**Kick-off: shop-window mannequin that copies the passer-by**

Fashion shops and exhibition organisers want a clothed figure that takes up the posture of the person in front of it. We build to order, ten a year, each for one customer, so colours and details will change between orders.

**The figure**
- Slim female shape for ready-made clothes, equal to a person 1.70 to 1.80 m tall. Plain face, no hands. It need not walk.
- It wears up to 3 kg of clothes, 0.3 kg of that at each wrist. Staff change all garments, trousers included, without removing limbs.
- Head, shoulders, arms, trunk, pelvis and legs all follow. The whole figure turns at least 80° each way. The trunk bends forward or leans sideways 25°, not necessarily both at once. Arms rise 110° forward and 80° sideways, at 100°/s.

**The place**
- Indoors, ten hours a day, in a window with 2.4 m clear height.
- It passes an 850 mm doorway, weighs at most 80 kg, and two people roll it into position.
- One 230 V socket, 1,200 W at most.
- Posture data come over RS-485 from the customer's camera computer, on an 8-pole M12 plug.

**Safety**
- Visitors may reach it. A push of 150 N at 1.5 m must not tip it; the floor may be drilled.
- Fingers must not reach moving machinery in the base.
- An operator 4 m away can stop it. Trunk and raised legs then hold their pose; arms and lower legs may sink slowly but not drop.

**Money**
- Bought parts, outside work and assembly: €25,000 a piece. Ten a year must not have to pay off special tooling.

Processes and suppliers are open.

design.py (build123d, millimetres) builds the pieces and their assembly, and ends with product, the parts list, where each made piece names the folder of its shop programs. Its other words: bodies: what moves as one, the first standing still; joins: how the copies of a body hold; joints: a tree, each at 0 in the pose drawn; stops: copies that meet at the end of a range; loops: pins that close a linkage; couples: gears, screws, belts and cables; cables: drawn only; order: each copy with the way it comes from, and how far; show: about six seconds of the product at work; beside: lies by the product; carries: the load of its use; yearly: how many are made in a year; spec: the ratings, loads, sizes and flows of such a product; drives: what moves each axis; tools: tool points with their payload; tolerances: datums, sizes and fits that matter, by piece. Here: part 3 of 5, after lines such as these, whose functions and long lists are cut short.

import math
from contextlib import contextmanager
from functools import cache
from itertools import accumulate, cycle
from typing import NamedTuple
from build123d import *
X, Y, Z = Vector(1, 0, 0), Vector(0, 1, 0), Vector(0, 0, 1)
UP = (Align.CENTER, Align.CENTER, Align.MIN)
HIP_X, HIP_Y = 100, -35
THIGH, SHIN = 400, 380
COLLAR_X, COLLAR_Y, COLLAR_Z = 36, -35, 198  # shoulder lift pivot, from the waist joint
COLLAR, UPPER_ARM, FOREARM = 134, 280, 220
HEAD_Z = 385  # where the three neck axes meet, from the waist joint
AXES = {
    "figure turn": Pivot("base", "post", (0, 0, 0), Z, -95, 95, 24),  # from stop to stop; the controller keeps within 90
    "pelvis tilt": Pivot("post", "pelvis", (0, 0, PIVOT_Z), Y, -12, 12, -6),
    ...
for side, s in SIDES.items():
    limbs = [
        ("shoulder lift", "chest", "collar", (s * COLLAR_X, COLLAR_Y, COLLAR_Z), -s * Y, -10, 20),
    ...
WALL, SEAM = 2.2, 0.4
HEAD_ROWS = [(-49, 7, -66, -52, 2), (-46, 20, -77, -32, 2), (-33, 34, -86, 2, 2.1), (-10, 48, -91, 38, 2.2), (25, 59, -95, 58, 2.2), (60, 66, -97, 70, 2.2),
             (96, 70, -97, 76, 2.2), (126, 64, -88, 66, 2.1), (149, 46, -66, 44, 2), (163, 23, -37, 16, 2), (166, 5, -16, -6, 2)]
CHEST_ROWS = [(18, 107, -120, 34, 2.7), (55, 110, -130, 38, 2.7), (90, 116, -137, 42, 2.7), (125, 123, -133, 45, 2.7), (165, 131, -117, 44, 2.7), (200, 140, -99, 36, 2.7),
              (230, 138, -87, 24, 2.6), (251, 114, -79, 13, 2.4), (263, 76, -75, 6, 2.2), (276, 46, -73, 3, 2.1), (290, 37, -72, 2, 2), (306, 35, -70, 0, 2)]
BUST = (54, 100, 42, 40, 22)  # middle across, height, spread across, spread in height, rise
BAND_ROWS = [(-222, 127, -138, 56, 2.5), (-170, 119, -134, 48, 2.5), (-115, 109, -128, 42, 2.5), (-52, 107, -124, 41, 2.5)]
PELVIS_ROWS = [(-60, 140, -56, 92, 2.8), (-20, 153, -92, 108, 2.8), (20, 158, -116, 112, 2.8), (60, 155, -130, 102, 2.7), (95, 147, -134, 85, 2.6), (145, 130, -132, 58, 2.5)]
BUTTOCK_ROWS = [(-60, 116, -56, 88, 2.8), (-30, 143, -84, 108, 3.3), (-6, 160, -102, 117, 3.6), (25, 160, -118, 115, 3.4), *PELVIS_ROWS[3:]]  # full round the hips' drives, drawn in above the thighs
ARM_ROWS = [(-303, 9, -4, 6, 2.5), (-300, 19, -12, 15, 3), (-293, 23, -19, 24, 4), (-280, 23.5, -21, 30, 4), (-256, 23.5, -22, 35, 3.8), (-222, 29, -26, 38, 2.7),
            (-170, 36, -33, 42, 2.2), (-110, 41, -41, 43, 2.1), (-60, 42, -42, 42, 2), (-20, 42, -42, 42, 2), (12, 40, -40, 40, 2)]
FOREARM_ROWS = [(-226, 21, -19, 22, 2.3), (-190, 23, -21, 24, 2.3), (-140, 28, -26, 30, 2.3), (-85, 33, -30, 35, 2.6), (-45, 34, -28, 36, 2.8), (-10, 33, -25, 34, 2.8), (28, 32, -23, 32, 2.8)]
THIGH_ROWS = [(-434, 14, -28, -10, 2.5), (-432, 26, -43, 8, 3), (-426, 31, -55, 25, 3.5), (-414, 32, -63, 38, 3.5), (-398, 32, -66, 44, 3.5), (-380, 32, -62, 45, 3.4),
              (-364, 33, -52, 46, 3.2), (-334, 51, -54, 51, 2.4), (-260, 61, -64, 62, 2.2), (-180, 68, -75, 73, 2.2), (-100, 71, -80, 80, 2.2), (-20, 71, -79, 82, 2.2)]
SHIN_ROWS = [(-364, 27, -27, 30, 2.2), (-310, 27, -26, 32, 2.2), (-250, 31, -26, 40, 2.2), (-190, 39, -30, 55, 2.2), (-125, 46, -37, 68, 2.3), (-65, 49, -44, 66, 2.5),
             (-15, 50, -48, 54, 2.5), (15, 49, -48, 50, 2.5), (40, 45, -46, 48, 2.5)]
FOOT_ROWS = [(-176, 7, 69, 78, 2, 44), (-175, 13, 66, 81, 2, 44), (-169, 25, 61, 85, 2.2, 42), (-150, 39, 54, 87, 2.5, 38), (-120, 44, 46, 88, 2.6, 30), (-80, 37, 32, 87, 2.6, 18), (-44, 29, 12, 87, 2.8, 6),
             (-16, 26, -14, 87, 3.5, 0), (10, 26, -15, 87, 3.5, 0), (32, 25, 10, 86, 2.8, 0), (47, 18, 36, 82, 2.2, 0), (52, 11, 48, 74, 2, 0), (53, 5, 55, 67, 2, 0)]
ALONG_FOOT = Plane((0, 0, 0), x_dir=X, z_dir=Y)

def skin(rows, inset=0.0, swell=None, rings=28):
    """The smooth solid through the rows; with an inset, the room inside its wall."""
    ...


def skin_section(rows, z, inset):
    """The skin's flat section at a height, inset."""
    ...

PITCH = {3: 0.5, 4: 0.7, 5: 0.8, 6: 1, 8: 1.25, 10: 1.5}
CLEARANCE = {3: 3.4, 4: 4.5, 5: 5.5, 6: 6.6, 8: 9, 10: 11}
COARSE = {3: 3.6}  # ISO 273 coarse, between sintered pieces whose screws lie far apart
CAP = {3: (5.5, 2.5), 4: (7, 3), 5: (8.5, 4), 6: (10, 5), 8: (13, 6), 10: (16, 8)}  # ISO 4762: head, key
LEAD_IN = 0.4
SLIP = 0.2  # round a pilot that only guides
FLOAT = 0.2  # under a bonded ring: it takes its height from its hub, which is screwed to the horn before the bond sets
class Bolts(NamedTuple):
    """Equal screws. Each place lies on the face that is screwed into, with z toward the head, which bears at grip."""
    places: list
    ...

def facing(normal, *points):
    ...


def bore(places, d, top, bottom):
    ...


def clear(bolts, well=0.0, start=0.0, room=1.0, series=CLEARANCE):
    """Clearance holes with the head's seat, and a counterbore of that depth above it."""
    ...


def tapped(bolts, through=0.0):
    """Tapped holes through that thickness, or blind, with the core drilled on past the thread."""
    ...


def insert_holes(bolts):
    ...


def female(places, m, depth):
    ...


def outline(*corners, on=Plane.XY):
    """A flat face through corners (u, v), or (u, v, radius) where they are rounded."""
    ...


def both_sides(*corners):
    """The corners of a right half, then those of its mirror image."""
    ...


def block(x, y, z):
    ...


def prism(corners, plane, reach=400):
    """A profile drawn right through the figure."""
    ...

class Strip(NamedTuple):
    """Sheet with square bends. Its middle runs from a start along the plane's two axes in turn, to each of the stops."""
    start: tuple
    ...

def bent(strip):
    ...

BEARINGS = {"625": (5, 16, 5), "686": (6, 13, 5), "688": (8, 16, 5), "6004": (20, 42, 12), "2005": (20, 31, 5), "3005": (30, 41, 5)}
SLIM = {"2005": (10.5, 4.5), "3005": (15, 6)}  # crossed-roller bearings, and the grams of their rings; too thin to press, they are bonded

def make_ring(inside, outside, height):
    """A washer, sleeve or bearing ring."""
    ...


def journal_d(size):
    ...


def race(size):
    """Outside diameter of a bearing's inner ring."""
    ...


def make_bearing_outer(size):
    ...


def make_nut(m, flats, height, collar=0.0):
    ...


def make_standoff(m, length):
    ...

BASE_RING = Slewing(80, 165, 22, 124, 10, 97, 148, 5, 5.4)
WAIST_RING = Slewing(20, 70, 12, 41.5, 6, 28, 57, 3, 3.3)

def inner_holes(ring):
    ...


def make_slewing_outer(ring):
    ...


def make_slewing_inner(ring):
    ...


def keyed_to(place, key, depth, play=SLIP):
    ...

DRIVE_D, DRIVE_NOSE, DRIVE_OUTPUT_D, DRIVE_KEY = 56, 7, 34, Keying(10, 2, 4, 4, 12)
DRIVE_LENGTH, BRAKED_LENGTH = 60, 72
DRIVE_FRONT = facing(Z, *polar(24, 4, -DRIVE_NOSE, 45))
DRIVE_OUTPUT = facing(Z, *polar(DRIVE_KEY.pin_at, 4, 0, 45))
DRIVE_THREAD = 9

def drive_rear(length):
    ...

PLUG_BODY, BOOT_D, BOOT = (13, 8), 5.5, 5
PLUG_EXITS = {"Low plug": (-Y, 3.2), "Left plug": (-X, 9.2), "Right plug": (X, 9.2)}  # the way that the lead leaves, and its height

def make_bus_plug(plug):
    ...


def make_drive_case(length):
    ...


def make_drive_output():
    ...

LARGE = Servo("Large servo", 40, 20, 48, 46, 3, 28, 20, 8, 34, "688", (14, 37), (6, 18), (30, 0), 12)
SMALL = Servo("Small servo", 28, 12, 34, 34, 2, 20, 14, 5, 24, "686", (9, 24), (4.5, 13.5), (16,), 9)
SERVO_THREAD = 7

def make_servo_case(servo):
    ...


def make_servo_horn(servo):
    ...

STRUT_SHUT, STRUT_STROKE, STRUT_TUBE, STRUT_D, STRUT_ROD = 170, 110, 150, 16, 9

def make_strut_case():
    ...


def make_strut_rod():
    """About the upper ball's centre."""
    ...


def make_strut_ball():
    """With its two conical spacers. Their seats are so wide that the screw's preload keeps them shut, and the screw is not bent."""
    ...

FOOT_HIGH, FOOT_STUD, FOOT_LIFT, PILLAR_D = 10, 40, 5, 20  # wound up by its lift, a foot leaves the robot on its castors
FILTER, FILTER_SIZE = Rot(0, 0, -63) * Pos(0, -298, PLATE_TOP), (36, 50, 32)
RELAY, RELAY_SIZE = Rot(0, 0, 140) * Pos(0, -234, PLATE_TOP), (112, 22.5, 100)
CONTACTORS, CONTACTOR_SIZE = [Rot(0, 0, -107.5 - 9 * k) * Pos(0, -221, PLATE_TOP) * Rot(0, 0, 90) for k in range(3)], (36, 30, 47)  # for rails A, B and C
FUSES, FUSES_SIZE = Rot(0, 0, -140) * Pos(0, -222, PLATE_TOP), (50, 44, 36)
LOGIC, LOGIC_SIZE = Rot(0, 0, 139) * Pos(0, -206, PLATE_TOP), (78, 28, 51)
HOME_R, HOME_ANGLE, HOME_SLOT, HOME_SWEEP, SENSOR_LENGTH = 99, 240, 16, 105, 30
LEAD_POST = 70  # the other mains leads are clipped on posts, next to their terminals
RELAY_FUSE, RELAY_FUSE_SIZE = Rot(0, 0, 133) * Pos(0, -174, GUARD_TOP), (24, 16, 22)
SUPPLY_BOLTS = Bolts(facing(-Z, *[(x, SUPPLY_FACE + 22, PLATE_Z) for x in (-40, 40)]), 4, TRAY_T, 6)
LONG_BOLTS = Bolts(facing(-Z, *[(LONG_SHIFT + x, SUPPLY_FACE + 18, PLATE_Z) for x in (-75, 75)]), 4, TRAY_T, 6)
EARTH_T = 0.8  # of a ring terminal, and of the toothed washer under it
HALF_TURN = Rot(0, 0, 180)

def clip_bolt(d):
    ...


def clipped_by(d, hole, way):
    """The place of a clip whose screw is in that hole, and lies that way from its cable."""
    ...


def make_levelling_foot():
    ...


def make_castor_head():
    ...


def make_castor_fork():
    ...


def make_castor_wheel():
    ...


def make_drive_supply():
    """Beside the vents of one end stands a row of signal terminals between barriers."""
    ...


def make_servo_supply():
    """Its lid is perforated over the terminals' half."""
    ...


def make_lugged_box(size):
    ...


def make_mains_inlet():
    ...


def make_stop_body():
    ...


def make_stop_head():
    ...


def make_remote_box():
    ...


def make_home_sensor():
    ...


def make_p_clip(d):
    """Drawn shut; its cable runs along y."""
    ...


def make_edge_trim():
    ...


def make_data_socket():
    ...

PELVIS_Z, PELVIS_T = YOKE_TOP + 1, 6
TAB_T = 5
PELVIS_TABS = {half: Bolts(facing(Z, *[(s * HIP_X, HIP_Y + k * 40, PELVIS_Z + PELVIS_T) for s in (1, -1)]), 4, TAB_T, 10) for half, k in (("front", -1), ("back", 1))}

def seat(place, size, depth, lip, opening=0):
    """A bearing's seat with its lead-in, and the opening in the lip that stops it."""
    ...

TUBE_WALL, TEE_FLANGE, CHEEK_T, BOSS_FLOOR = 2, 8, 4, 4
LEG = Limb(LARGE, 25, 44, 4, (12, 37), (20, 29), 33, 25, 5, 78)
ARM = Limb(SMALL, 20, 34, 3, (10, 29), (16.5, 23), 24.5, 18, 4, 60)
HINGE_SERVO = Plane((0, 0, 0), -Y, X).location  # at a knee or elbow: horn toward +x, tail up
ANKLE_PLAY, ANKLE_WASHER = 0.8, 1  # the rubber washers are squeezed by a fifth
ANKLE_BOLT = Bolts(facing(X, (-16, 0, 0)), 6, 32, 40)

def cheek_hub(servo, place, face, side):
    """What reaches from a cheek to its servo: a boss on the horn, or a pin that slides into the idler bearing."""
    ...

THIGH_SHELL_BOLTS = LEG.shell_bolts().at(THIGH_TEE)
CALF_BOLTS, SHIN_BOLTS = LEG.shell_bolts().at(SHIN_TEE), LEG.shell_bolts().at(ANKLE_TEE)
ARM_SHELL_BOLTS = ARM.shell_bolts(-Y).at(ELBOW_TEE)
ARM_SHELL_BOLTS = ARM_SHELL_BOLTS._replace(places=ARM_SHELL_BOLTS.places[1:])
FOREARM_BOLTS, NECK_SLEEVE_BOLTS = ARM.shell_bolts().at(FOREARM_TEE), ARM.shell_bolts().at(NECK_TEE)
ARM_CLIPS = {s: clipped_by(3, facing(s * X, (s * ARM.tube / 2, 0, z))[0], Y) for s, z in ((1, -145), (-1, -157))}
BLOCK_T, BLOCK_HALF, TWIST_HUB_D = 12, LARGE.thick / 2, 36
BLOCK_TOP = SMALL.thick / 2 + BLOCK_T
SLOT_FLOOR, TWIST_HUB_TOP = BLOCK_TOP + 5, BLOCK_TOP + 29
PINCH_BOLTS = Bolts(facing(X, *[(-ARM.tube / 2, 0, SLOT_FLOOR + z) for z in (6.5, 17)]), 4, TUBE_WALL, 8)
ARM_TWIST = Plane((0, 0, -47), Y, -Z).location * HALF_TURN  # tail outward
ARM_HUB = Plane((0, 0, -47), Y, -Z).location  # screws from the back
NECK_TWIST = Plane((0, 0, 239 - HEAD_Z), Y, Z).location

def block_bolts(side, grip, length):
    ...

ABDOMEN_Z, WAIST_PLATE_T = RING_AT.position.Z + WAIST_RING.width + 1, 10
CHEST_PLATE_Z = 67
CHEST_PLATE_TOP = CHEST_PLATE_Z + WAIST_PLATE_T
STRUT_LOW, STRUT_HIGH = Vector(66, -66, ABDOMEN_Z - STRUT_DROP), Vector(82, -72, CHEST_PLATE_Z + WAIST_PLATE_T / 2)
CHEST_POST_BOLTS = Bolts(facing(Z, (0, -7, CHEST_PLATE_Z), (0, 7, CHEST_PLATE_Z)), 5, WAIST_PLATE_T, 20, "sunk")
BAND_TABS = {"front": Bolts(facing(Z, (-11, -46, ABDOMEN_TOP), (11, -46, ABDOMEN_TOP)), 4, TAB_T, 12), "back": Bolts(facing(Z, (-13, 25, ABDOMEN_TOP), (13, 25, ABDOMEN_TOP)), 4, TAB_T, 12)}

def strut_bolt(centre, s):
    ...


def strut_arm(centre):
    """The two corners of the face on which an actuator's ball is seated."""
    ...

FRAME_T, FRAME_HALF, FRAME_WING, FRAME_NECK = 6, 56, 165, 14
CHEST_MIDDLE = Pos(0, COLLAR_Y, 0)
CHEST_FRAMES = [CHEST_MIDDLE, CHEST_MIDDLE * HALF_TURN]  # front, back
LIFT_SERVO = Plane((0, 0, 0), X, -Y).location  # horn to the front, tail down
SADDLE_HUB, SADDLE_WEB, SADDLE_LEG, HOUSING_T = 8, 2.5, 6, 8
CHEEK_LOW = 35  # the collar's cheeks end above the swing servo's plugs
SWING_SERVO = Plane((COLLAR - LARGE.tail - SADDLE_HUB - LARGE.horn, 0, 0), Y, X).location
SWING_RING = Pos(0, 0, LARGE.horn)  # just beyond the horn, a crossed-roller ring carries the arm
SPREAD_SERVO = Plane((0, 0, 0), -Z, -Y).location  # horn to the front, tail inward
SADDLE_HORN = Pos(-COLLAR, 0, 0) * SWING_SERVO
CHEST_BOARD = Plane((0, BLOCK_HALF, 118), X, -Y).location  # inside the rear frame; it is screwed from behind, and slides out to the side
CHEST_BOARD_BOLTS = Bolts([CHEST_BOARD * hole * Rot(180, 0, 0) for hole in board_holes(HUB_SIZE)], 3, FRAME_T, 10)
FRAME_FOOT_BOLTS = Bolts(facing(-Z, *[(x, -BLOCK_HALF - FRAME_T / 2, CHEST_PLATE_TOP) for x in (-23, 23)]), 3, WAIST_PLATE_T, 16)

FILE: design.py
LIFT_BOLTS = {s: Bolts(LARGE.face_holes(1), 3, FRAME_T, 12, "sunk").at(Pos(s * COLLAR_X, 0, COLLAR_Z) * LIFT_SERVO) for s in (1, -1)}
NECK_BLOCK_BOLTS = block_bolts(-1, FRAME_T, 12).at(Pos(0, 0, HEAD_Z) * NECK_TWIST)
CHEST_FRONT_BOLTS = Bolts(facing(Y, *[(x, -BLOCK_HALF - FRAME_T, z) for x, z in ((-47, 91), (47, 102), (47, 124), (-47, 135))]), 4, FRAME_T, 12)
CHEST_BACK_BOLTS = Bolts(facing(-Y, *[(x, -BLOCK_HALF - FRAME_T, z) for x in (-47, 47) for z in (113, 148)]), 4, BOSS_FLOOR, 10)
SADDLE_BOLTS = Bolts(LARGE.horn_holes(), 3, SADDLE_HUB - 3.5, 10).at(SADDLE_HORN)
SADDLE_LEG_BOLTS = [Bolts(LARGE.flank_holes(side, LARGE.flank_rows[:1]), 3, SADDLE_LEG, 12, "sunk").at(SPREAD_SERVO) for side in (1, -1)]
SADDLE_TOP = LARGE.width / 2 + SADDLE_LEG
COVER_BOLTS = Bolts(facing(Z, *[(2.5 - LARGE.tail, y, SADDLE_TOP) for y in (-17, 17)]), 3, 5, 10)
PLUG_WAY = PLUG_BODY[0] + 2
# The spread servo's lead is held on both sides of the swing, and rolls between its two clips in a loop round the axis, inside the shoulder cover.
SADDLE_CLIPS = {s: Plane((8 - LARGE.tail, s * 19, -SADDLE_TOP), X, -Z).location for s in (1, -1)}
COLLAR_CLIPS = {s: SWING_SERVO * clipped_by(4, LARGE.face_holes(1)[(1 + s) // 2], Y) for s in (1, -1)}
SPREAD_CLIPS = {s: SPREAD_SERVO * clipped_by(3, LARGE.flank_holes(-1, LARGE.flank_rows[1:])[(1 + s) // 2], -s * Z) for s in (1, -1)}
DELTOID_BOLTS = Bolts(SMALL.face_holes(-1), 3, 5, 10).at(ARM_TWIST)
NOD_SERVO = Rot(0, 180, 0) * HINGE_SERVO
NECK_CLIP = NOD_SERVO * clipped_by(3, SMALL.face_holes(-1)[0], Y.rotate(Axis.Z, -30))
LEAN_SERVO = Plane((0, -45, 0), X, Y).location  # horn to the back, tail up
NECK_BRACKET_T, HEAD_PLATE_T = 3, 4
NECK_STRIP = Strip((11, LEAN_SERVO.position.Y + SMALL.horn + NECK_BRACKET_T / 2), (-SMALL.horn - NECK_BRACKET_T / 2, 11), NECK_BRACKET_T, NECK_BRACKET_T + 1, Plane.XY)
NECK_BOLTS = Bolts(SMALL.horn_holes(), 3, NECK_BRACKET_T, 8, "sunk")
HEAD_PLATE_BOLTS = Bolts(SMALL.face_holes(-1), 3, HEAD_PLATE_T, 10).at(LEAN_SERVO)
HEAD_PLATE_Y = LEAN_SERVO.position.Y - SMALL.thick / 2
FACE_BOLTS = Bolts(facing(Y, *[(x, HEAD_PLATE_Y - HEAD_PLATE_T, z) for x in (-27, 27) for z in (32, 52)]), 3, HEAD_PLATE_T, 10)


def collar_bolts(side):
    return Bolts(LARGE.flank_holes(-side), 3, LARGE.horn + CHEEK_T - LARGE.width / 2, 16, "sunk").at(SWING_SERVO)


def housing_bolts(side):
    return Bolts(facing(-side * X, *[(-side * LARGE.horn, y, LARGE.horn + 0.5) for y in (14, -14)]), 3, CHEEK_T, 10, "button")


def shoulder_bolts(side):
    return block_bolts(side, LARGE.horn + CHEEK_T - BLOCK_HALF, 12).at(ARM_TWIST)

def make_chest_plate():
    with BuildPart() as plate:
        extrude(outline(*both_sides((40, -68, 8), *strut_arm(STRUT_HIGH), (34, -20, 12), (32, 2, 8), (14, 17, 6)), on=Plane.XY.offset(CHEST_PLATE_Z)), WAIST_PLATE_T, dir=Z)
        with BuildSketch(Plane.XY.offset(CHEST_PLATE_Z) * CHEST_MIDDLE):  # cable way
            SlotOverall(44, 26)
        extrude(amount=WAIST_PLATE_T, mode=Mode.SUBTRACT)
        clear(CHEST_POST_BOLTS)
        clear(FRAME_FOOT_BOLTS.at(*CHEST_FRAMES))
        for s in (1, -1):
            tapped(strut_bolt(STRUT_HIGH, s))
    return plate.part


def make_chest_frame():
    top = HEAD_Z + NECK_TWIST.position.Z + BLOCK_TOP
    with BuildPart() as frame:
        extrude(outline(*both_sides((32, CHEST_PLATE_TOP), (34, 82, 3), (FRAME_HALF, 82, 5), (FRAME_HALF, FRAME_WING + 2, 3), (FRAME_NECK, FRAME_WING + 2, 6), (FRAME_NECK, top, 3)), on=Plane.XZ.offset(BLOCK_HALF)), FRAME_T, dir=-Y)
        with BuildSketch(Plane(HALF_TURN * CHEST_BOARD)):  # to reach the plugs
            with Locations((0, 3)):
                RectangleRounded(56, 62, 8)
        extrude(amount=-FRAME_T, mode=Mode.SUBTRACT)
        for bolts in (*LIFT_BOLTS.values(), NECK_BLOCK_BOLTS):
            clear(bolts)
        bore(CHEST_FRONT_BOLTS.places, CLEARANCE[4], FRAME_T, 0)
        bore(CHEST_FRONT_BOLTS.at(HALF_TURN).places, CAP[4][0] + 1, 2 * (BLOCK_HALF + FRAME_T), 0)  # for the other frame's screws to pass
        tapped(CHEST_BACK_BOLTS, through=FRAME_T)
        tapped(FRAME_FOOT_BOLTS)
        clear(CHEST_BOARD_BOLTS.at(HALF_TURN))
    return frame.part


def collar_cheek(side):
    """From the lift servo out to the swing servo's flank and its housing."""
    x, r = SWING_SERVO.position.X, LARGE.horn_d / 2 + 2
    end = x + LARGE.thick / 2 + HOUSING_T
    face = Plane.XZ.offset(side * LARGE.horn)
    with BuildPart() as cheek:
        extrude(outline((-r, -r, r), (x - 34, -r, 8), (x - 18, -CHEEK_LOW, 5), (x + 19, -CHEEK_LOW, 5), (end, -20, 4), (end, 19, 3), (x + 20, 19, 8), (x, r, 20), (-r, r, r), on=face), CHEEK_T, dir=-side * Y)
        for row in LARGE.flank_rows:
            with BuildSketch(face):
                with Locations((x, -row)):
                    SlotCenterToCenter(2 * LARGE.flank_z, 10)
            extrude(amount=LARGE.horn - LARGE.width / 2, dir=side * Y)
        cheek_hub(LARGE, LIFT_SERVO, LARGE.horn, side)
        clear(collar_bolts(side))
        clear(housing_bolts(side).at(SWING_SERVO))
    return cheek.part


def make_collar_horn_cheek():
    return collar_cheek(1)


def make_collar_idler_cheek():
    return collar_cheek(-1)


def make_swing_housing():
    """Between the collar's cheeks, in the swing servo's frame: it takes the arm's bending off that servo's horn. The servo's register centres it, and its screws only clamp."""
    with BuildPart() as housing:
        with BuildSketch(Plane.XY.offset(LARGE.thick / 2)):
            RectangleRounded(2 * LARGE.horn, 2 * LARGE.horn - 2, 8)
        extrude(amount=HOUSING_T)
        seat(Pos(0, 0, LARGE.thick / 2 + HOUSING_T), "3005", BEARINGS["3005"][2] + FLOAT, HOUSING_T, LARGE.register)
        for side in (1, -1):
            tapped(housing_bolts(side))
    return housing.part


def make_shoulder_saddle():
    """Its hub runs in the swing ring and sits on the swing servo's horn; it holds the spread servo by its tail."""
    inner, outer, width = -LARGE.tail, -LARGE.tail - SADDLE_WEB, BEARINGS["3005"][2]
    end, w = 6 - LARGE.flank_rows[0], LARGE.width / 2 + 0.03
    with BuildPart() as saddle:
        with Locations(SADDLE_HORN * SWING_RING):
            Cylinder(journal_d("3005") / 2, width, align=UP)
            with Locations((0, 0, width)):
                Cylinder(race("3005") / 2 - 0.2, SADDLE_HUB - width, align=UP)
        chamfer(saddle.edges().sort_by(Axis.X)[0], LEAD_IN)
        extrude(outline((outer, -SADDLE_TOP), (end, -SADDLE_TOP), (end, -w), (inner, -w), (inner, w), (end, w), (end, SADDLE_TOP), (outer, SADDLE_TOP), on=Plane.XZ), LARGE.thick / 2, both=True)
        add(block((inner, 0), (-PLUG_WAY / 2, PLUG_WAY / 2), FAR), mode=Mode.SUBTRACT)  # each leg is forked round a plug
        keyed_to(SADDLE_HORN * SWING_RING, LARGE.key, SADDLE_HUB, play=0)
        clear(SADDLE_BOLTS, well=SADDLE_HUB - SADDLE_BOLTS.grip)
        for bolts in SADDLE_LEG_BOLTS:
            clear(bolts)
        for bolts in (COVER_BOLTS, clip_bolt(4).at(*SADDLE_CLIPS.values())):
            tapped(bolts, through=SADDLE_LEG)
    return saddle.part


def shoulder_cheek(side):
    r, low = LARGE.horn_d / 2 + 2, ARM_TWIST.position.Z - BLOCK_TOP
    face = Plane.XZ.offset(side * LARGE.horn)
    with BuildPart() as cheek:
        extrude(outline(*both_sides((r, low - 1, 3), (r, r, r)), on=face), CHEEK_T, dir=-side * Y)
        with BuildSketch(face):
            with Locations((0, low + BLOCK_T / 2)):
                SlotCenterToCenter(18, 10)
        extrude(amount=LARGE.horn - BLOCK_HALF, dir=side * Y)
        cheek_hub(LARGE, SPREAD_SERVO, LARGE.horn, side)
        clear(shoulder_bolts(side))
    return cheek.part


def make_shoulder_horn_cheek():
    return shoulder_cheek(1)


def make_shoulder_idler_cheek():
    return shoulder_cheek(-1)


def make_neck_bracket():
    """Joins the nod servo's horn to the lean servo's."""
    with BuildPart() as bracket:
        extrude(bent(NECK_STRIP), 11, both=True)
        fillet(bracket.edges().filter_by(Axis.X).group_by(Axis.Y)[-1] + bracket.edges().filter_by(Axis.Y).group_by(Axis.X)[-1], 6)
        for place in (NOD_SERVO, LEAN_SERVO):
            keyed_to(place * Pos(0, 0, SMALL.horn), SMALL.key, NECK_BRACKET_T)
            clear(NECK_BOLTS.at(place))
    return bracket.part


def make_head_plate():
    with BuildPart() as plate:
        extrude(outline(*both_sides((14, 16, 5), (33, 25, 5), (33, 58, 5)), on=Plane.XZ.offset(-HEAD_PLATE_Y)), HEAD_PLATE_T, dir=-Y)
        clear(HEAD_PLATE_BOLTS)
        clear(FACE_BOLTS)
    return plate.part


# ---------------------------------------------------------------- shells
FAR = (-500, 500)
LIP, LIP_PLAY, BOSS_D = 8, 0.3, 12
THIGH_SEAM, SHIN_SEAM, ARM_SEAM, SHIN_END = -262, -115, -231, -356
THIGH_RIM = Plane((0, 0, -64), z_dir=(-0.42, 0.2, 1))
THIGH_BACK = Plane((0, 0, -50), z_dir=(0, 1.1, 1))  # lower behind, to swing under the pelvis
THIGH_SHELF = -144
THIGH_FLAT = 56  # the inner side is open, to pass the post
THIGH_SILL, THIGH_RUN_OUT = -160, (-THIGH_FLAT - 12, -232)  # below the sill the flat is a wall, and slants out to the skin
ARM_RIM = Plane((0, 0, -31), z_dir=(-0.33, -0.15, 1))
ARM_NOTCH = [(-60, -44), (15, -44, 10), (40, 0), (-60, 0)]  # behind, so that the rim passes under the spread servo's lead and its clip
HEAD_SPLIT, BAND_SPLIT, PELVIS_SPLIT, BAND_SEAM = -14, -16, -10, -112
CHEST_HEM, NECK_SEAM, NECK_R = 36, 296, 34
NECK_WAY = (NECK_R + 6, NECK_R + 7, 28)  # the opening under the head, at its top: half width, half depth, corner
ARMHOLE = [(117, 168, 6), (108, 205, 60), (90, 320), (300, 320), (300, 168)]
BACK_ARMPIT = 128  # under the shoulder cover of a raised arm, with the lift sunk onto its stop
BACK_ARMHOLE = [(108, BACK_ARMPIT, 10), *ARMHOLE[1:4], (300, BACK_ARMPIT)]
FLANK = [(COLLAR_Y - 1, CHEST_HEM - 1), (COLLAR_Y + 1, CHEST_HEM - 1), (COLLAR_Y + 34, 170), (COLLAR_Y - 42, 170)]  # the halves part toward the armpit
SLIT = (84, 222, 4)  # inner end, height, width
BAND_SIDE = [(-150, -62), (-150, -217), (-122, -187, 40), (-45, -168, 120), (70, -168), (70, -60)]
PELVIS_RIM = Plane((0, 0, 116), z_dir=(0, -0.1, 1))
BRIEF = both_sides((13, -21, 22), (84, 44, 70), (200, 52), (200, 200))
BUTTOCK = [(PELVIS_SPLIT + SEAM, 200), (PELVIS_SPLIT + SEAM, 50), (16, 46, 24), (34, -44, 16), (66, -44, 20), (84, -24, 20), (200, -24), (200, 200)]
BUTTOCK_HEM = both_sides((126, 0), (126, 92, 10))  # seen from below; blunts the hem's inner lip where the wall runs out at a slant
BRACE_T, BRACE_R, BRACE_HIGH, BRACE_RIBS, BRACE_PLAY = 3, 6, 50, (HIP_Y, -5), 0.5  # inside the pelvis's flanks; the play is to the hip twist drives
EAR_AT, EAR_SIZE = (60, 10, 62), (26, 62, 13)
DELTOID_GAP, GUSSET, GUSSET_END = 1.5, 46, -16
DOME_R, DOME_T, DELTOID_T, DOME_ROOT, DOME_SPLIT, DOME_HEM, DOME_MOUTH = 54, 3, 2, -57, 29, -20, 87.5
DELTOID_TOE, DELTOID_STALK, DELTOID_WEB, DELTOID_FIN = 19.5, 16, 3, 24  # the fin ends above the arm shell's rim
LEAD_SWEEP = 33  # round the spread axis, left free beside the stalk for the twist servo's lead
DOME_EASE = [(DOME_ROOT, 42), (DOME_ROOT + 16, 16), (DOME_ROOT, 16)]  # the root's corners pass the front armhole, with the arm swung back and the lift on its stop
RIB_STEP, RIB_GAP, RIB_COUNT = 7, 1.6, 19  # degrees, mm

KNEE_COVER_BOLTS = Bolts(LARGE.flank_holes(-1, LARGE.flank_rows[:1]), 3, BOSS_FLOOR, 10).at(Pos(0, 0, -THIGH) * HINGE_SERVO)
ELBOW_COVER_BOLTS = Bolts(SMALL.flank_holes(-1), 3, BOSS_FLOOR, 10).at(Pos(0, 0, -UPPER_ARM) * HINGE_SERVO)
BAND_BOLTS = Bolts(facing(Y, *[(s * x, BAND_SPLIT, z) for x, z in ((98, -94), (104, -156)) for s in (1, -1)]), 3, BOSS_FLOOR, 10)
BAND_PAD, BAND_PAD_LONG, HOOP, HOOP_T = 11, 11, 5, 3
SKULL_BOLTS = Bolts(facing(Y, (-42, HEAD_SPLIT, 100), (42, HEAD_SPLIT, 100), (0, HEAD_SPLIT, 143)), 3, BOSS_FLOOR, 10)


def bosses(bolts, start, end, d=BOSS_D):
    return [Solid.make_cylinder(d / 2, end - start, Plane(place * Pos(0, 0, start))) for place in bolts.places]


def tube_pad(limb, bolts, way=1):
    """A web from a shell's wall to the tube, under its screws."""
    heights = [place.position.Z for place in bolts.places]
    return block((-BOSS_D / 2, BOSS_D / 2), (way * limb.tube / 2, way * 120), (min(heights) - BOSS_D / 2, max(heights) + BOSS_D / 2))


def steady(limb, z, way=-1):
    """A thin web that steadies a shell on the tube."""
    return block((-4, 4), (way * (limb.tube / 2 + LIP_PLAY), way * 120), (z - 2, z + 2))


def between(low, high):
    return block(FAR, FAR, (low, high))


def below(plane):
    return Solid.make_box(1000, 1000, 700, Plane(plane.location * Pos(-500, -500, -700)))


def lip(rows, z):
    """The lap on top of a lower section, which enters the section above."""
    at = lambda h, inset: Pos(0, 0, h) * skin_section(rows, z, inset).outer_wire()
    root = Solid.make_loft([skin_section(rows, z + h, WALL / 2).outer_wire() for h in (-6, -SEAM)])
    lap = Solid.make_loft([at(-3, WALL + LIP_PLAY), at(LIP, WALL + LIP_PLAY + 0.6)])
    room = Solid.make_loft([at(-7, 2 * WALL + 0.3), at(LIP + 1, 2 * WALL + 0.3)])
    return root.fuse(lap).cut(room)


@cache
def make_left_thigh_shell():
    web = block((-3, 3), (LEG.tube / 2, 120), (THIGH_SHELF, THIGH_SHELL_BOLTS.places[0].position.Z))
    shelf = block(FAR, (LEG.tube / 2, 120), (THIGH_SHELF - 3, THIGH_SHELF))
    flat = [(-THIGH_FLAT, THIGH_SILL), THIGH_RUN_OUT, (-200, THIGH_RUN_OUT[1])]
    wall = Pos(WALL, 0, -WALL) * prism([*flat, (-200, THIGH_SILL)], Plane.XZ)
    with BuildPart() as shell:
        add(skin(THIGH_ROWS) & between(THIGH_SEAM, 0) & below(THIGH_RIM) & below(THIGH_BACK))
        add(skin(THIGH_ROWS, WALL).cut(tube_pad(LEG, THIGH_SHELL_BOLTS), web, shelf, wall, steady(LEG, THIGH_SHELF), steady(LEG, -236), steady(LEG, -236, 1)), mode=Mode.SUBTRACT)
        add(prism([(-THIGH_FLAT, 0), *flat, (-200, 0)], Plane.XZ), mode=Mode.SUBTRACT)
        clear(THIGH_SHELL_BOLTS, well=90)
    return shell.part


def mirrored(shape):
    with BuildPart() as part:
        add(shape.mirror(Plane.YZ))
    return part.part


def make_right_thigh_shell():
    return mirrored(make_left_thigh_shell())


def hinge_cover(rows, limb, length, seam, bolts):
    """The closed tongue round a knee's or an elbow's servo."""
    z = bolts.places[0].position.Z
    pad = block((-limb.servo.flank_z - 6, limb.servo.flank_z + 6), (limb.servo.width / 2, 120), (z - 5, z + 5))
    key = limb.servo.key
    with BuildPart() as cover:
        add(skin(rows, rings=40) & between(FAR[0], seam - SEAM))
        add(skin(rows, WALL, rings=40).cut(pad), mode=Mode.SUBTRACT)
        add(lip(rows, seam))
        add(block((0, limb.servo.horn + key.pin_high + SLIP), (-key.pin_at - key.pin, key.pin_at + key.pin), (-length, 0)), mode=Mode.SUBTRACT)  # it slides up past the horn's pilot and pin
        with Locations(Plane((0, 0, -length), z_dir=X)):
            Hole(limb.servo.horn_d / 2 + 1)
        clear(bolts, well=60)
    return cover.part


def make_knee_cover():
    return hinge_cover(THIGH_ROWS, LEG, THIGH, THIGH_SEAM, KNEE_COVER_BOLTS)


def make_elbow_cover():
    return hinge_cover(ARM_ROWS, ARM, UPPER_ARM, ARM_SEAM, ELBOW_COVER_BOLTS)


def fork_way(limb):
    """The way by which a shell slides up over its fork."""
    r = limb.servo.horn_d / 2 + 2.5
    return block((-limb.fork - CHEEK_T - LIP_PLAY, limb.fork + CHEEK_T + LIP_PLAY), (-r, r), (-limb.drop - 3, 100))


def make_calf_shell():
    with BuildPart() as shell:
        add(skin(SHIN_ROWS) & prism([(-100, SHIN_SEAM), (100, SHIN_SEAM), (100, -72), (32, -56, 10), (32, 32, 30), (-30, 32, 29), (-46, -14, 30), (-100, -30)], Plane.YZ))
        add(skin(SHIN_ROWS, WALL).cut(tube_pad(LEG, CALF_BOLTS), steady(LEG, -100)), mode=Mode.SUBTRACT)
        add(prism(both_sides((LEG.fork + 0.5, -35, 8), (LEG.fork + 0.5, 60)), Plane.XZ), mode=Mode.SUBTRACT)
        add(fork_way(LEG), mode=Mode.SUBTRACT)
        clear(CALF_BOLTS, well=90)
    return shell.part


def make_shin_shell():
    with BuildPart() as shell:
        add(skin(SHIN_ROWS) & between(SHIN_END, SHIN_SEAM - SEAM))
        add(skin(SHIN_ROWS, WALL).cut(tube_pad(LEG, SHIN_BOLTS), steady(LEG, -325), steady(LEG, -200), steady(LEG, -200, 1)), mode=Mode.SUBTRACT)
        add(lip(SHIN_ROWS, SHIN_SEAM).cut(block((-BOSS_D / 2 - SEAM, BOSS_D / 2 + SEAM), (0, 120), (SHIN_SEAM, 0))))  # notched for the calf's pad
        clear(SHIN_BOLTS, well=60)
    return shell.part


@cache
def make_left_foot():
    """The ends of its slot are the ankle's stops."""
    ankle, w = AXES["left ankle"], LEG.plug / 2
    with BuildPart() as foot:
        add(ALONG_FOOT.location * skin(FOOT_ROWS, rings=36))
        add((ALONG_FOOT.location * skin(FOOT_ROWS, WALL, rings=36)).cut(block(FAR, (-26, 24), (-18, 40))), mode=Mode.SUBTRACT)
        with BuildSketch(Plane.YZ):
            Circle(w + 0.6)
            for angle in (ankle.low, 5, ankle.high):
                Rectangle(2 * w, 60, rotation=-angle, align=(Align.CENTER, Align.MIN))
            Rectangle(8, 24, align=(Align.CENTER, Align.MAX))  # lets the powder out
        extrude(amount=w + ANKLE_PLAY, both=True, mode=Mode.SUBTRACT)
        mouth = ANKLE_BOLT.grip / 2 - 3
        add(prism(both_sides((w + ANKLE_PLAY, 10), (mouth, 16), (mouth, 30)), Plane.XZ, w), mode=Mode.SUBTRACT)  # leads the washers in
        bore(ANKLE_BOLT.places, 6.2, ANKLE_BOLT.grip, 0)
        bore(ANKLE_BOLT.places, 11, ANKLE_BOLT.grip + 20, ANKLE_BOLT.grip)
        with BuildSketch(Plane(ANKLE_BOLT.places[0])):
            RegularPolygon(5.15, 6, major_radius=False)
        extrude(amount=-20, mode=Mode.SUBTRACT)
    return foot.part


def make_right_foot():
    return mirrored(make_left_foot())


@cache
def make_left_arm_shell():
    """Round the hub its front and outer side are bare, for the elbow's lead sweeps them as the arm twists. In front it is steadied below that lead's clip."""
    hub = (ARM_HUB * Pos(0, 0, SLOT_FLOOR + 11.5)).position.Z
    guides = [block((-6, 6), (TWIST_HUB_D / 2 + LIP_PLAY, 120), (hub - 1.5, hub + 1.5)), steady(ARM, ARM_CLIPS[-1].position.Z - 8)]
    with BuildPart() as shell:
        add(skin(ARM_ROWS, rings=40) & between(ARM_SEAM, 100) & below(ARM_RIM))
        add(skin(ARM_ROWS, WALL, rings=40).cut(tube_pad(ARM, ARM_SHELL_BOLTS, -1), *guides), mode=Mode.SUBTRACT)
        add(prism(ARM_NOTCH, Plane.XZ.offset(-30), 30), mode=Mode.SUBTRACT)
        clear(ARM_SHELL_BOLTS, well=60)
        clear(PINCH_BOLTS.at(ARM_HUB), well=80)  # for service: sleeves are drawn on over the arms, which are driven forward for it
    return shell.part


def make_right_arm_shell():
    return mirrored(make_left_arm_shell())


def make_forearm_shell():
    bent_arm = Rot(AXES["left elbow"].high, 0, 0) * Pos(0, 0, UPPER_ARM) * skin(ARM_ROWS[4:], -1.2)
    with BuildPart() as shell:
        add(skin(FOREARM_ROWS) & prism([(-100, -FOREARM), (100, -FOREARM), (100, -40), (24, 20, 22), (-16, 20, 14), (-24, -30, 10), (-100, -60)], Plane.YZ))
        add(skin(FOREARM_ROWS, WALL).cut(between(FAR[0], WALL - FOREARM), tube_pad(ARM, FOREARM_BOLTS), steady(ARM, -160), steady(ARM, -160, 1)), mode=Mode.SUBTRACT)
        add(prism(both_sides((ARM.fork, -30, 8), (ARM.fork, 60)), Plane.XZ), mode=Mode.SUBTRACT)
        add(fork_way(ARM), mode=Mode.SUBTRACT)
        add(bent_arm, mode=Mode.SUBTRACT)
        clear(FOREARM_BOLTS, well=60)
    return shell.part


def tabs(bolts, way, wide):
    """Ribbed tabs from the wall of a trunk shell to its screws."""
    out = []
    for at in (place.position for place in bolts.places):
        out += [block((at.X - wide / 2, at.X + wide / 2), (at.Y - way * 7, way * 300), (at.Z, at.Z + TAB_T)), block((at.X - 1.5, at.X + 1.5), (at.Y + way * 7, way * 300), (at.Z + 1, at.Z + 18))]
    return out


def flank_braces():
    """From each tab a shelf runs past the hip twist drive to the seam, and carries an upright rib. Pressed, the front's ribs lean on those drives."""
    floor, inner = PELVIS_Z + PELVIS_T, HIP_X + DRIVE_D / 2 + BRACE_PLAY
    front, back = (bolts.places[0].position.Y for bolts in PELVIS_TABS.values())
    with BuildPart() as brace:
        add(block((HIP_X, FAR[1]), FAR, (floor, floor + BRACE_T)))
        add(prism([(0, front), (inner, front, DRIVE_D / 2), (inner, back, BRACE_R), (0, back)], Plane.XY), mode=Mode.SUBTRACT)  # straight across the seam, so that the halves slide on
        add([block((inner, FAR[1]), (y - BRACE_T / 2, y + BRACE_T / 2), (floor, floor + BRACE_HIGH)) for y in BRACE_RIBS])
    return brace.part, brace.part.mirror(Plane.YZ)


def make_pelvis_front():
    with BuildPart() as shell:
        add(skin(PELVIS_ROWS, rings=16) & below(PELVIS_RIM) & block(FAR, (FAR[0], PELVIS_SPLIT), FAR) & prism(BRIEF, Plane.XZ))
        add(skin(PELVIS_ROWS, WALL, rings=16).cut(*tabs(PELVIS_TABS["front"], -1, 24), *flank_braces()), mode=Mode.SUBTRACT)
        clear(PELVIS_TABS["front"])
    return shell.part


def make_pelvis_back():
    with BuildPart() as shell:
        add(skin(BUTTOCK_ROWS, rings=16) & below(PELVIS_RIM) & prism(BUTTOCK, Plane.YZ))
        add(skin(BUTTOCK_ROWS, WALL, rings=16).cut(*tabs(PELVIS_TABS["back"], 1, 24), *flank_braces()), mode=Mode.SUBTRACT)
        add(prism(BUTTOCK_HEM, Plane.XY) & between(FAR[0], 0), mode=Mode.SUBTRACT)
        clear(PELVIS_TABS["back"])
    return shell.part


def band(half, way):
    """The halves butt at the flanks, where four screws from behind close them to a ring. A hoop rib runs round at each pair of screws."""
    heights = sorted({place.position.Z for place in BAND_BOLTS.places})
    pads = [block((at.X - math.copysign(BAND_PAD / 2, at.X), 2 * at.X), (at.Y - BAND_PAD_LONG, at.Y + 2 * BAND_PAD_LONG), (at.Z - BAND_PAD / 2, at.Z + BAND_PAD / 2)) for at in (place.position for place in BAND_BOLTS.places)]
    hoops = [between(z - HOOP_T / 2, z + HOOP_T / 2).cut(Solid.extrude(Pos(0, 0, -HOOP_T) * skin_section(BAND_ROWS, z, WALL + HOOP), Z * 2 * HOOP_T)) for z in heights]
    with BuildPart() as shell:
        add(skin(BAND_ROWS, rings=10) & prism(BAND_SIDE, Plane.YZ) & block(FAR, (BAND_SPLIT, way * 500), FAR))
        add(skin(BAND_ROWS, WALL, rings=10).cut(*tabs(BAND_TABS[half], way, 16), *pads, *hoops), mode=Mode.SUBTRACT)
        if half == "back":  # a seam round its middle
            add(between(BAND_SEAM - 0.5, BAND_SEAM + 0.5).cut(skin(BAND_ROWS, 0.6, rings=10)), mode=Mode.SUBTRACT)
            clear(BAND_BOLTS, well=60, series=COARSE)
        else:
            insert_holes(BAND_BOLTS)
        clear(BAND_TABS[half])
    return shell.part


def make_band_front():
    return band("front", -1)


def make_band_back():
    return band("back", 1)


def chest(way, armhole, pillars):
    with BuildPart() as shell:
        add(skin(CHEST_ROWS, 0, BUST, 36) & block(FAR, (COLLAR_Y + way * SEAM / 2, way * 500), (CHEST_HEM, NECK_SEAM)))
        add(skin(CHEST_ROWS, WALL, BUST, 36).cut(*pillars), mode=Mode.SUBTRACT)
        for s in (1, -1):
            add(prism([(s * x, *rest) for x, *rest in armhole], Plane.XZ), mode=Mode.SUBTRACT)
            add(prism(FLANK, Plane.YZ.offset(s * 150), 60), mode=Mode.SUBTRACT)
    return shell.part


def make_chest_front():
    bolts = CHEST_FRONT_BOLTS.at(CHEST_FRAMES[0])
    x, z, wide = SLIT
    with BuildPart() as shell:
        add(chest(-1, ARMHOLE, bosses(bolts, -130, 0)))
        for s in (1, -1):
            add(prism([(s * x, z - wide / 4), (s * 120, z - wide), (s * 120, z + wide / 2), (s * x, z + wide / 4)], Plane.XZ), mode=Mode.SUBTRACT)
        insert_holes(bolts)
    return shell.part


def make_chest_back():
    bolts = CHEST_BACK_BOLTS.at(CHEST_FRAMES[1])
    with BuildPart() as shell:
        add(chest(1, BACK_ARMHOLE, bosses(bolts, 0, 90, BOSS_D + 1)))
        clear(bolts, well=90)
    return shell.part


def make_neck_sleeve():
    """Its top is a straight tube, cut low in front for the nod."""
    low = NECK_SEAM + 1 - HEAD_Z
    profile = lambda r, foot: outline((0, low - 1), (foot, low - 1), (r, -50, 80), (r, -4), (0, -4), on=Plane.XZ)
    with BuildPart() as sleeve:
        add(Solid.revolve(profile(NECK_R - 2, NECK_R + 2), 360, Axis.Z) & prism([(-60, low), (60, low), (60, -20), (0, -31, 30), (-60, -54)], Plane.YZ))
        add(Solid.revolve(profile(NECK_R - 2 - WALL, NECK_R + 2 - WALL), 360, Axis.Z).cut(tube_pad(ARM, NECK_SLEEVE_BOLTS), steady(ARM, -62)), mode=Mode.SUBTRACT)
        clear(NECK_SLEEVE_BOLTS, well=40)
    return sleeve.part


def neck_way():
    """All that the neck sweeps while the head nods and leans; its corners are for both at once."""
    nod, lean = (math.radians(AXES[f"neck {axis}"].high) for axis in ("nod", "lean"))
    (wide, deep, corner), sections = NECK_WAY, []
    for down in (0, 68):
        x, y = wide + down * math.tan(lean), deep + down * math.tan(nod) / math.cos(lean)
        sections.append(outline(*both_sides((x, -y, corner), (x, y, corner)), on=Plane.XY.offset(-2 - down)).outer_wire())
    return Solid.make_loft(sections, ruled=True)


def make_face():
    with BuildPart() as shell:
        add(skin(HEAD_ROWS, rings=32) & block(FAR, (FAR[0], HEAD_SPLIT), FAR))
        add(skin(HEAD_ROWS, WALL, rings=32).cut(*bosses(FACE_BOLTS, -60, 0, 10), *bosses(SKULL_BOLTS, -100, 1, 9)), mode=Mode.SUBTRACT)
        add(neck_way(), mode=Mode.SUBTRACT)
        insert_holes(FACE_BOLTS)
        insert_holes(SKULL_BOLTS)
    return shell.part


def make_skull():
    x, y, z = EAR_AT
    with BuildPart() as ears:
        with BuildSketch(Plane.YZ):
            with Locations((y, z)):
                SlotOverall(EAR_SIZE[1], EAR_SIZE[0], rotation=80)
        extrude(amount=x + EAR_SIZE[2], both=True)
        fillet(ears.edges().group_by(Axis.X)[0] + ears.edges().group_by(Axis.X)[-1], 8)
    with BuildPart() as shell:
        add(skin(HEAD_ROWS, rings=32) & block(FAR, (HEAD_SPLIT, FAR[1]), FAR))
        add(ears.part)
        add(skin(HEAD_ROWS, WALL, rings=32).cut(*bosses(SKULL_BOLTS, -1, 100, 11)), mode=Mode.SUBTRACT)
        add(neck_way(), mode=Mode.SUBTRACT)
        clear(SKULL_BOLTS, well=100)
    return shell.part


def rib_gaps(radius):
    """The sections of the gaps between ribs, on the shoulder's crown."""
    angles = [RIB_STEP * (k - (RIB_COUNT - 1) / 2) for k in range(RIB_COUNT)]
    return [Rot(a, 0, 0) * outline((-RIB_GAP / 2, radius - 4), (RIB_GAP / 2, radius - 4), (RIB_GAP / 2, radius + 2), (-RIB_GAP / 2, radius + 2), on=Plane.YZ) for a in angles]


def dome(radius, root):
    return Solid.revolve(Face(Wire([Edge.make_line((root, 0, 0), (root, 0, -radius)), Edge.make_line((root, 0, -radius), (0, 0, -radius)), Edge.make_tangent_arc((0, 0, -radius), X, (radius, 0, 0)),
                                    Edge.make_line((radius, 0, 0), (root, 0, 0))])), 360, Axis.X)

def make_shoulder_cover():
    """Ribs that run from the chest over the shoulder; they turn with the swing. A solid gusset under them carries the clothes."""
    edge = [(DOME_ROOT, 36), (DOME_ROOT + 9, 16), (-14, 16, 12), (6, DOME_HEM, 6), (20, DOME_HEM, 6), (DOME_SPLIT, -8, 6), (DOME_SPLIT, 70), (DOME_ROOT, 70)]
    inside = [(DOME_ROOT + 17, 0), (0, 0), (10, DOME_HEM + 4), (17, DOME_HEM + 4), (DOME_SPLIT - 3, -6), (DOME_SPLIT - 3, 70), (DOME_ROOT + 17, 70)]
    gaps = [Solid.extrude(gap, -X * 60).fuse(Solid.revolve(gap, 170, Axis.Y)) & prism(inside, Plane.XZ) for gap in rib_gaps(DOME_R)]
    gusset = block((0.5 - LARGE.tail - SADDLE_WEB, GUSSET_END), (-GUSSET / 2, GUSSET / 2), (SADDLE_TOP, 70)).cut(dome(DOME_R - DOME_T, -1).mirror(Plane.YZ))
    with BuildPart() as cover:
        add(dome(DOME_R, DOME_ROOT - 1) & prism(edge, Plane.XZ))
        add(dome(DOME_R - DOME_T, DOME_ROOT + 16).cut(gusset), mode=Mode.SUBTRACT)
        add(dome(DOME_R - DOME_T - 1.5, DOME_ROOT - 2).cut(gusset), mode=Mode.SUBTRACT)  # a thicker hoop at the root
        add(gaps, mode=Mode.SUBTRACT)
        add([prism(DOME_EASE, Plane.XZ.offset(s * DOME_R), DOME_R - GUSSET / 2 - 1) for s in (1, -1)], mode=Mode.SUBTRACT)
        with BuildSketch(Plane.YZ):  # the lip is thinned where the raised arm passes
            with Locations((0, DOME_HEM)):
                SlotCenterToCenter(-2 * DOME_HEM, DOME_MOUTH, rotation=90)
        extrude(amount=DOME_R, mode=Mode.SUBTRACT)
        add(block((2 - LARGE.tail, 0), (-PLUG_WAY / 2 - 1, PLUG_WAY / 2 + 1), (0, SADDLE_TOP + 7)), mode=Mode.SUBTRACT)  # headroom for the spread servo's upper plug
        clear(COVER_BOLTS, well=40)
    return cover.part


def make_deltoid_cover():
    """The ribs' outer ends; they go with the arm, and slide under the shoulder cover as it spreads. A fin and two cross webs tie them to the stalk."""
    radius, floor = DOME_R - DOME_T - DELTOID_GAP, DELTOID_BOLTS.places[0].position.Z
    gaps = [Solid.revolve(gap, 170, Axis.Y) & block((DOME_SPLIT + 1.5, 70), FAR, (DOME_HEM + 3, 70)) for gap in rib_gaps(radius)[2:-2]]
    stalk, foot, top = (DOME_SPLIT - 1, SMALL.tail), (-SMALL.width / 2, SMALL.width / 2), DELTOID_FIN / 2
    fin = block((LEAD_SWEEP, 70), (-DELTOID_WEB / 2, DELTOID_WEB / 2), (-top, top))
    webs = [block((LEAD_SWEEP, 70), FAR, (k * top, k * (top - DELTOID_WEB))) for k in (1, -1)]
    with BuildPart() as cover:
        add(dome(radius, -1) & block((DOME_SPLIT - 1.5, 70), FAR, (DOME_HEM, 70)))
        add(dome(radius - DELTOID_T, -2), mode=Mode.SUBTRACT)
        add(gaps, mode=Mode.SUBTRACT)
        add(block((DELTOID_TOE, SMALL.tail), foot, (floor, floor + DELTOID_BOLTS.grip)))
        add(block(stalk, foot, (floor, DOME_HEM)))
        add(block(stalk, (-DELTOID_STALK / 2, DELTOID_STALK / 2), (floor, top)))
        add(fin.fuse(*webs) & dome(radius - DELTOID_T / 2, -1))
        clear(DELTOID_BOLTS)
    return cover.part


# ---------------------------------------------------------------- the list of pieces
PIECES, MAKERS = {}, {}
BLACK_ANODISED = "#1c1c1e anodised"


def made(material, finish, *names):
    for name in names:
        folder = name.lower().replace(" ", "_")
        PIECES[name], MAKERS[name] = {"folder": folder, "material": material, "finish": finish}, (globals()[f"make_{folder}"],)


def bought(name, sold_as, maker, *sizes, **words):
    PIECES[name], MAKERS[name] = {"bought": sold_as, **words}, (maker, *sizes)
    return name


def male(m, z0, z1, pitch=None):
    return [{"male": True, "d": m, "pitch": pitch or PITCH[m], "from": (0, 0, z0), "to": (0, 0, z1)}]


made("PA12", "white paint", "Face", "Skull", "Neck sleeve", "Chest front", "Chest back", "Band front", "Band back", "Pelvis front", "Pelvis back", "Left arm shell", "Right arm shell", "Elbow cover", "Forearm shell",
     "Left thigh shell", "Right thigh shell", "Knee cover", "Calf shell", "Shin shell", "Left foot", "Right foot")
made("PA12", "#2b2b2d plastic", "Shoulder cover", "Deltoid cover")
made("PA12", "black plastic", "Pinion guard", "Harness block", "Harness cap")
made("mild steel S235", "black paint", "Base plate", "Castor bracket", "Supply tray", "Long tray", "Supply strap", "Rear panel", "Post flange", "Post", "Clevis plate")
made("structural steel S355", "black paint", "Hip yoke", "Hip cross")  # the cold-forming grade S355MC, which bends to half its thickness
made("structural steel S355", "zinc steel", "Neck bracket")
made("mild steel S235", "zinc steel", "Turn wheel", "Bearing spacer", "Tilt crank", "Fishplate", "Stop post", "Bearing retainer")
made("steel C45", "blackened steel", "Turn pinion", "Cross block", "Trunnion", "Pivot pin", "Twist shaft")
made("stainless steel 303", "stainless steel", "Pivot cap", "Pivot collar", "Pivot sleeve", "Link spacer")
made("aluminium 5052-H32", "#2c2d2c paint", "Deck", "Deck strip", "Wheel guard", "Guard skirt")
made("aluminium 6061-T6", BLACK_ANODISED, "Deck pillar", "Turn drive plate", "Drive spacer", "Pelvis hub", "Pelvis plate", "Tilt plate", "Tilt spacer", "Twist platform", "Twist pillar", "Twist seat",
     "Abdomen plate", "Strut lug", "Spine", "Spine ear", "Chest post", "Chest plate", "Chest frame", "Collar horn cheek", "Collar idler cheek", "Swing housing", "Shoulder saddle", "Shoulder horn cheek", "Shoulder idler cheek",
     "Twist block", "Twist hub", "Leg tee", "Ankle link")
made("aluminium 6061-T6", "aluminium", "Post plug", "Tilt link", "Head plate", "Thigh plate", "Knee tee", "Knee horn cheek", "Knee idler cheek", "Arm tee", "Elbow tee", "Elbow horn cheek", "Elbow idler cheek")
made("aluminium 6063-T6", "aluminium", "Thigh tube", "Shin tube", "Upper arm tube", "Forearm tube", "Neck tube")
made("FR4", "green", "Controller board", "Hub board", "Chest board")

ALUMINIUM, STEEL = dict(material="aluminium", finish=BLACK_ANODISED), dict(material="steel", finish="ground steel")
ZINC = dict(material="zinc steel", finish="zinc steel")
for name, length, grams, brake in (("Actuator", DRIVE_LENGTH, 300, ""), ("Braked actuator", BRAKED_LENGTH, 400, ", spring brake 16 N m")):
    sold_as = f"brushless planetary actuator 56 mm, 24 V (36 V at most), 36:1, 12 N m and 2.5 A rated, 36 N m and 7.5 A peak, driver and two encoders{brake}, in and out by latching power sockets of 20 A (30 A for 5 s)"
    bought(f"{name} case", sold_as, make_drive_case, length, grams=grams, threads=female(DRIVE_FRONT + drive_rear(length), 4, DRIVE_THREAD), **ALUMINIUM)
    bought(f"{name} output", sold_as, make_drive_output, grams=80, threads=female(DRIVE_OUTPUT, 4, DRIVE_THREAD), **STEEL)
for servo, rating, grams in ((LARGE, "300:1, 8 N m and 1.5 A rated, 16 N m and 3 A peak", (270, 30)), (SMALL, "350:1, 2 N m and 0.5 A rated, 4.5 N m and 1.1 A peak", (80, 10))):
    sold_as = f"brushless bus servo 24 V (36 V at most), steel gears {rating}, 12-bit magnetic encoder"
    bought(f"{servo.name} case", sold_as, make_servo_case, servo, grams=grams[0], threads=female(servo.case_holes(), 3, SERVO_THREAD), **ALUMINIUM)
    bought(f"{servo.name} horn", sold_as, make_servo_horn, servo, grams=grams[1], threads=female(servo.horn_holes(), 3, SERVO_THREAD), **STEEL)
STRUT = f"ball screw linear actuator 24 V (36 V at most), stroke {STRUT_STROKE}, 250 N and 1.5 A rated, 500 N and 3 A peak, 90 mm/s, driver, encoder, brake and ball eyes"
bought("Waist actuator case", STRUT, make_strut_case, grams=320, material="aluminium", finish="aluminium")
bought("Waist actuator rod", STRUT, make_strut_rod, grams=75, material="stainless steel", finish="chrome")
bought("Waist actuator ball", STRUT, make_strut_ball, grams=16, **STEEL)
for name, ring_, grams in (("Base ring", BASE_RING, (1479, 1121)), ("Waist ring", WAIST_RING, (205, 85))):
    sold_as = f"bolted crossed roller bearing {ring_.inside} x {ring_.outside} x {ring_.width}"
    bought(f"{name} outer", sold_as, make_slewing_outer, ring_, grams=grams[0], material="bearing steel", finish="ground steel")
    bought(f"{name} inner", sold_as, make_slewing_inner, ring_, grams=grams[1], material="bearing steel", finish="ground steel", threads=female(inner_holes(ring_), ring_.m, ring_.width))
for size, (inside, outside, width) in BEARINGS.items():
    sold_as = f"slim crossed roller bearing {inside} x {outside} x {width}" if size in SLIM else f"BEARING {size}"
    words = [dict(grams=SLIM[size][k], material="bearing steel", finish="ground steel") if size in SLIM else {} for k in (0, 1)]
    bought(f"Bearing {size} outer ring", sold_as, make_bearing_outer, size, **words[0])
    bought(f"Bearing {size} inner ring", sold_as, make_ring, inside, race(size), width, **words[1])
CASTOR = "swivel castor 50 x 18, plate 48 x 34, 40 kg"
bought("Castor head", CASTOR, make_castor_head, grams=42, **ZINC)
bought("Castor fork", CASTOR, make_castor_fork, grams=57, **ZINC)
bought("Castor wheel", CASTOR, make_castor_wheel, grams=32, material="PA6", finish="#d8d8d4 plastic")
bought("Levelling foot", "steel machine foot, stud M8 x 40, pad 30, 100 kg", make_levelling_foot, grams=30, threads=male(8, FOOT_HIGH, FOOT_HIGH + FOOT_STUD), **ZINC)
BRIGHT = dict(material="aluminium", finish="aluminium")
bought("Drive supply", "switching supply 230 V to 24 V 480 W, 20 A, 40 A for 5 s, covered terminals", make_drive_supply, grams=1100, threads=female(SUPPLY_BOLTS.places, 4, 5), **BRIGHT)
bought("Servo supply", "switching supply 230 V to 24 V 350 W, 14.6 A, 29 A for 5 s, covered terminals", make_servo_supply, grams=760, threads=female(LONG_BOLTS.places, 4, 5), **BRIGHT)
bought("Logic supply", "potted switching supply 230 V to 5 V 25 W, 5 A, with end lugs", make_lugged_box, LOGIC_SIZE, grams=200, **BRIGHT)
bought("Mains filter", "mains filter 250 V 10 A, covered terminals", make_lugged_box, FILTER_SIZE, grams=190, material="PA6", finish="#9a9a94 plastic")
bought("Safety relay", "two-channel safety relay 24 V 2.5 W, three contacts 6 A, feedback loop, enable input 5 V 10 mA, on its wall adapter", make_lugged_box, RELAY_SIZE, grams=190, material="PA6", finish="black plastic")
bought("Contactor", "sealed DC contactor 40 A, coil 24 V 3 W with suppressor, auxiliary contact, covered terminals", make_lugged_box, CONTACTOR_SIZE, grams=140, material="PA6", finish="black plastic")
bought("Relay fuse", "covered holder with a blade fuse 32 V 2 A", make_lugged_box, RELAY_FUSE_SIZE, grams=12, material="PA6", finish="black plastic")
bought("Fuse block", "covered block for four blade fuses, 32 V, with return bar: 25, 25, 20 and 7.5 A", make_lugged_box, FUSES_SIZE, grams=90, material="PA6", finish="black plastic")
bought("Mains inlet", "C14 power entry module 250 V 10 A, fused and switched, with boot", make_mains_inlet, grams=29, material="PA6", finish="black plastic")
STOP = "latching mushroom stop switch, 22 mm hole, two NC contacts 3 A"
bought("Stop button body", STOP, make_stop_body, grams=42, material="PA6", finish="black plastic", threads=male(22, -13, -0.5, 1.5))
bought("Stop button head", STOP, make_stop_head, grams=14, material="PA6", finish="red plastic")
bought("Stop button nut", "fixing ring M22 x 1.5", make_ring, 22, 29, 6, grams=4, material="PA6", finish="grey plastic", threads=[{**male(22, 0, 6, 1.5)[0], "male": False}])
STATION = "emergency stop station, latching mushroom 40, two NC contacts 3 A, with gland and a 5 m lead to an M12 plug"
bought("Remote stop box", STATION, make_remote_box, grams=170, material="PC", finish="yellow plastic")
bought("Remote stop head", STATION, make_stop_head, grams=14, material="PA6", finish="red plastic")
bought("Stop socket", "M12 panel socket, 4 poles, keyed", make_data_socket, grams=18, material="brass", finish="nickel", threads=male(12, -13, 0, 1))
bought("Home sensor", "inductive proximity switch M8 x 1, flush, 2 mm, 5 to 24 V, NPN", make_home_sensor, grams=14, material="brass", finish="nickel", threads=male(8, 0, SENSOR_LENGTH, 1))
bought("Sensor nut", "ISO4035 M8x1", make_nut, 8, 13, 4)
for d in (3, 4, 6, 7, 8, 9):
    m = clip_bolt(d).m
    bought(f"P-clip {d}", f"nylon P-clip {d} mm, {2 * m + 2} wide, M{m}, black", make_p_clip, d, grams=0.8 if m > 3 else 0.4, material="PA6", finish="black plastic", flexible=True)
for name in PLUG_EXITS:
    bought(name, f"latching right-angle bus plug with boot, 4 poles, 10 A, {name.split()[0].lower()} exit", make_bus_plug, name, grams=2, material="PA6", finish="black plastic")
bought("Lead post", f"male-female hexagon standoff M4 x {LEAD_POST} + 8", make_standoff, 4, LEAD_POST, grams=22, threads=male(4, -8, 0) + female([Pos(0, 0, LEAD_POST)], 4, 8), **ZINC)
bought("Data socket", "M12 panel socket, 8 poles, keyed", make_data_socket, grams=18, material="brass", finish="nickel", threads=male(12, -13, 0, 1))
bought("Data socket nut", "panel nut M12 x 1", make_nut, 12, 15, 3, grams=2, material="brass", finish="nickel", threads=[{**male(12, 0, 3, 1)[0], "male": False}])
bought("Earth terminal", "ring terminal M4, 1.5 mm2", make_ring, 4.3, 9, EARTH_T, grams=0.4, material="copper", finish="tin")
bought("Toothed washer", "serrated lock washer DIN 6798 A 4.3, pressed flat", make_ring, 4.3, 8, EARTH_T, grams=0.2, **ZINC)
bought("Edge trim", "rubber edge trim for 5 mm sheet, 280 long", make_edge_trim, grams=9, material="rubber EPDM", finish="black rubber")
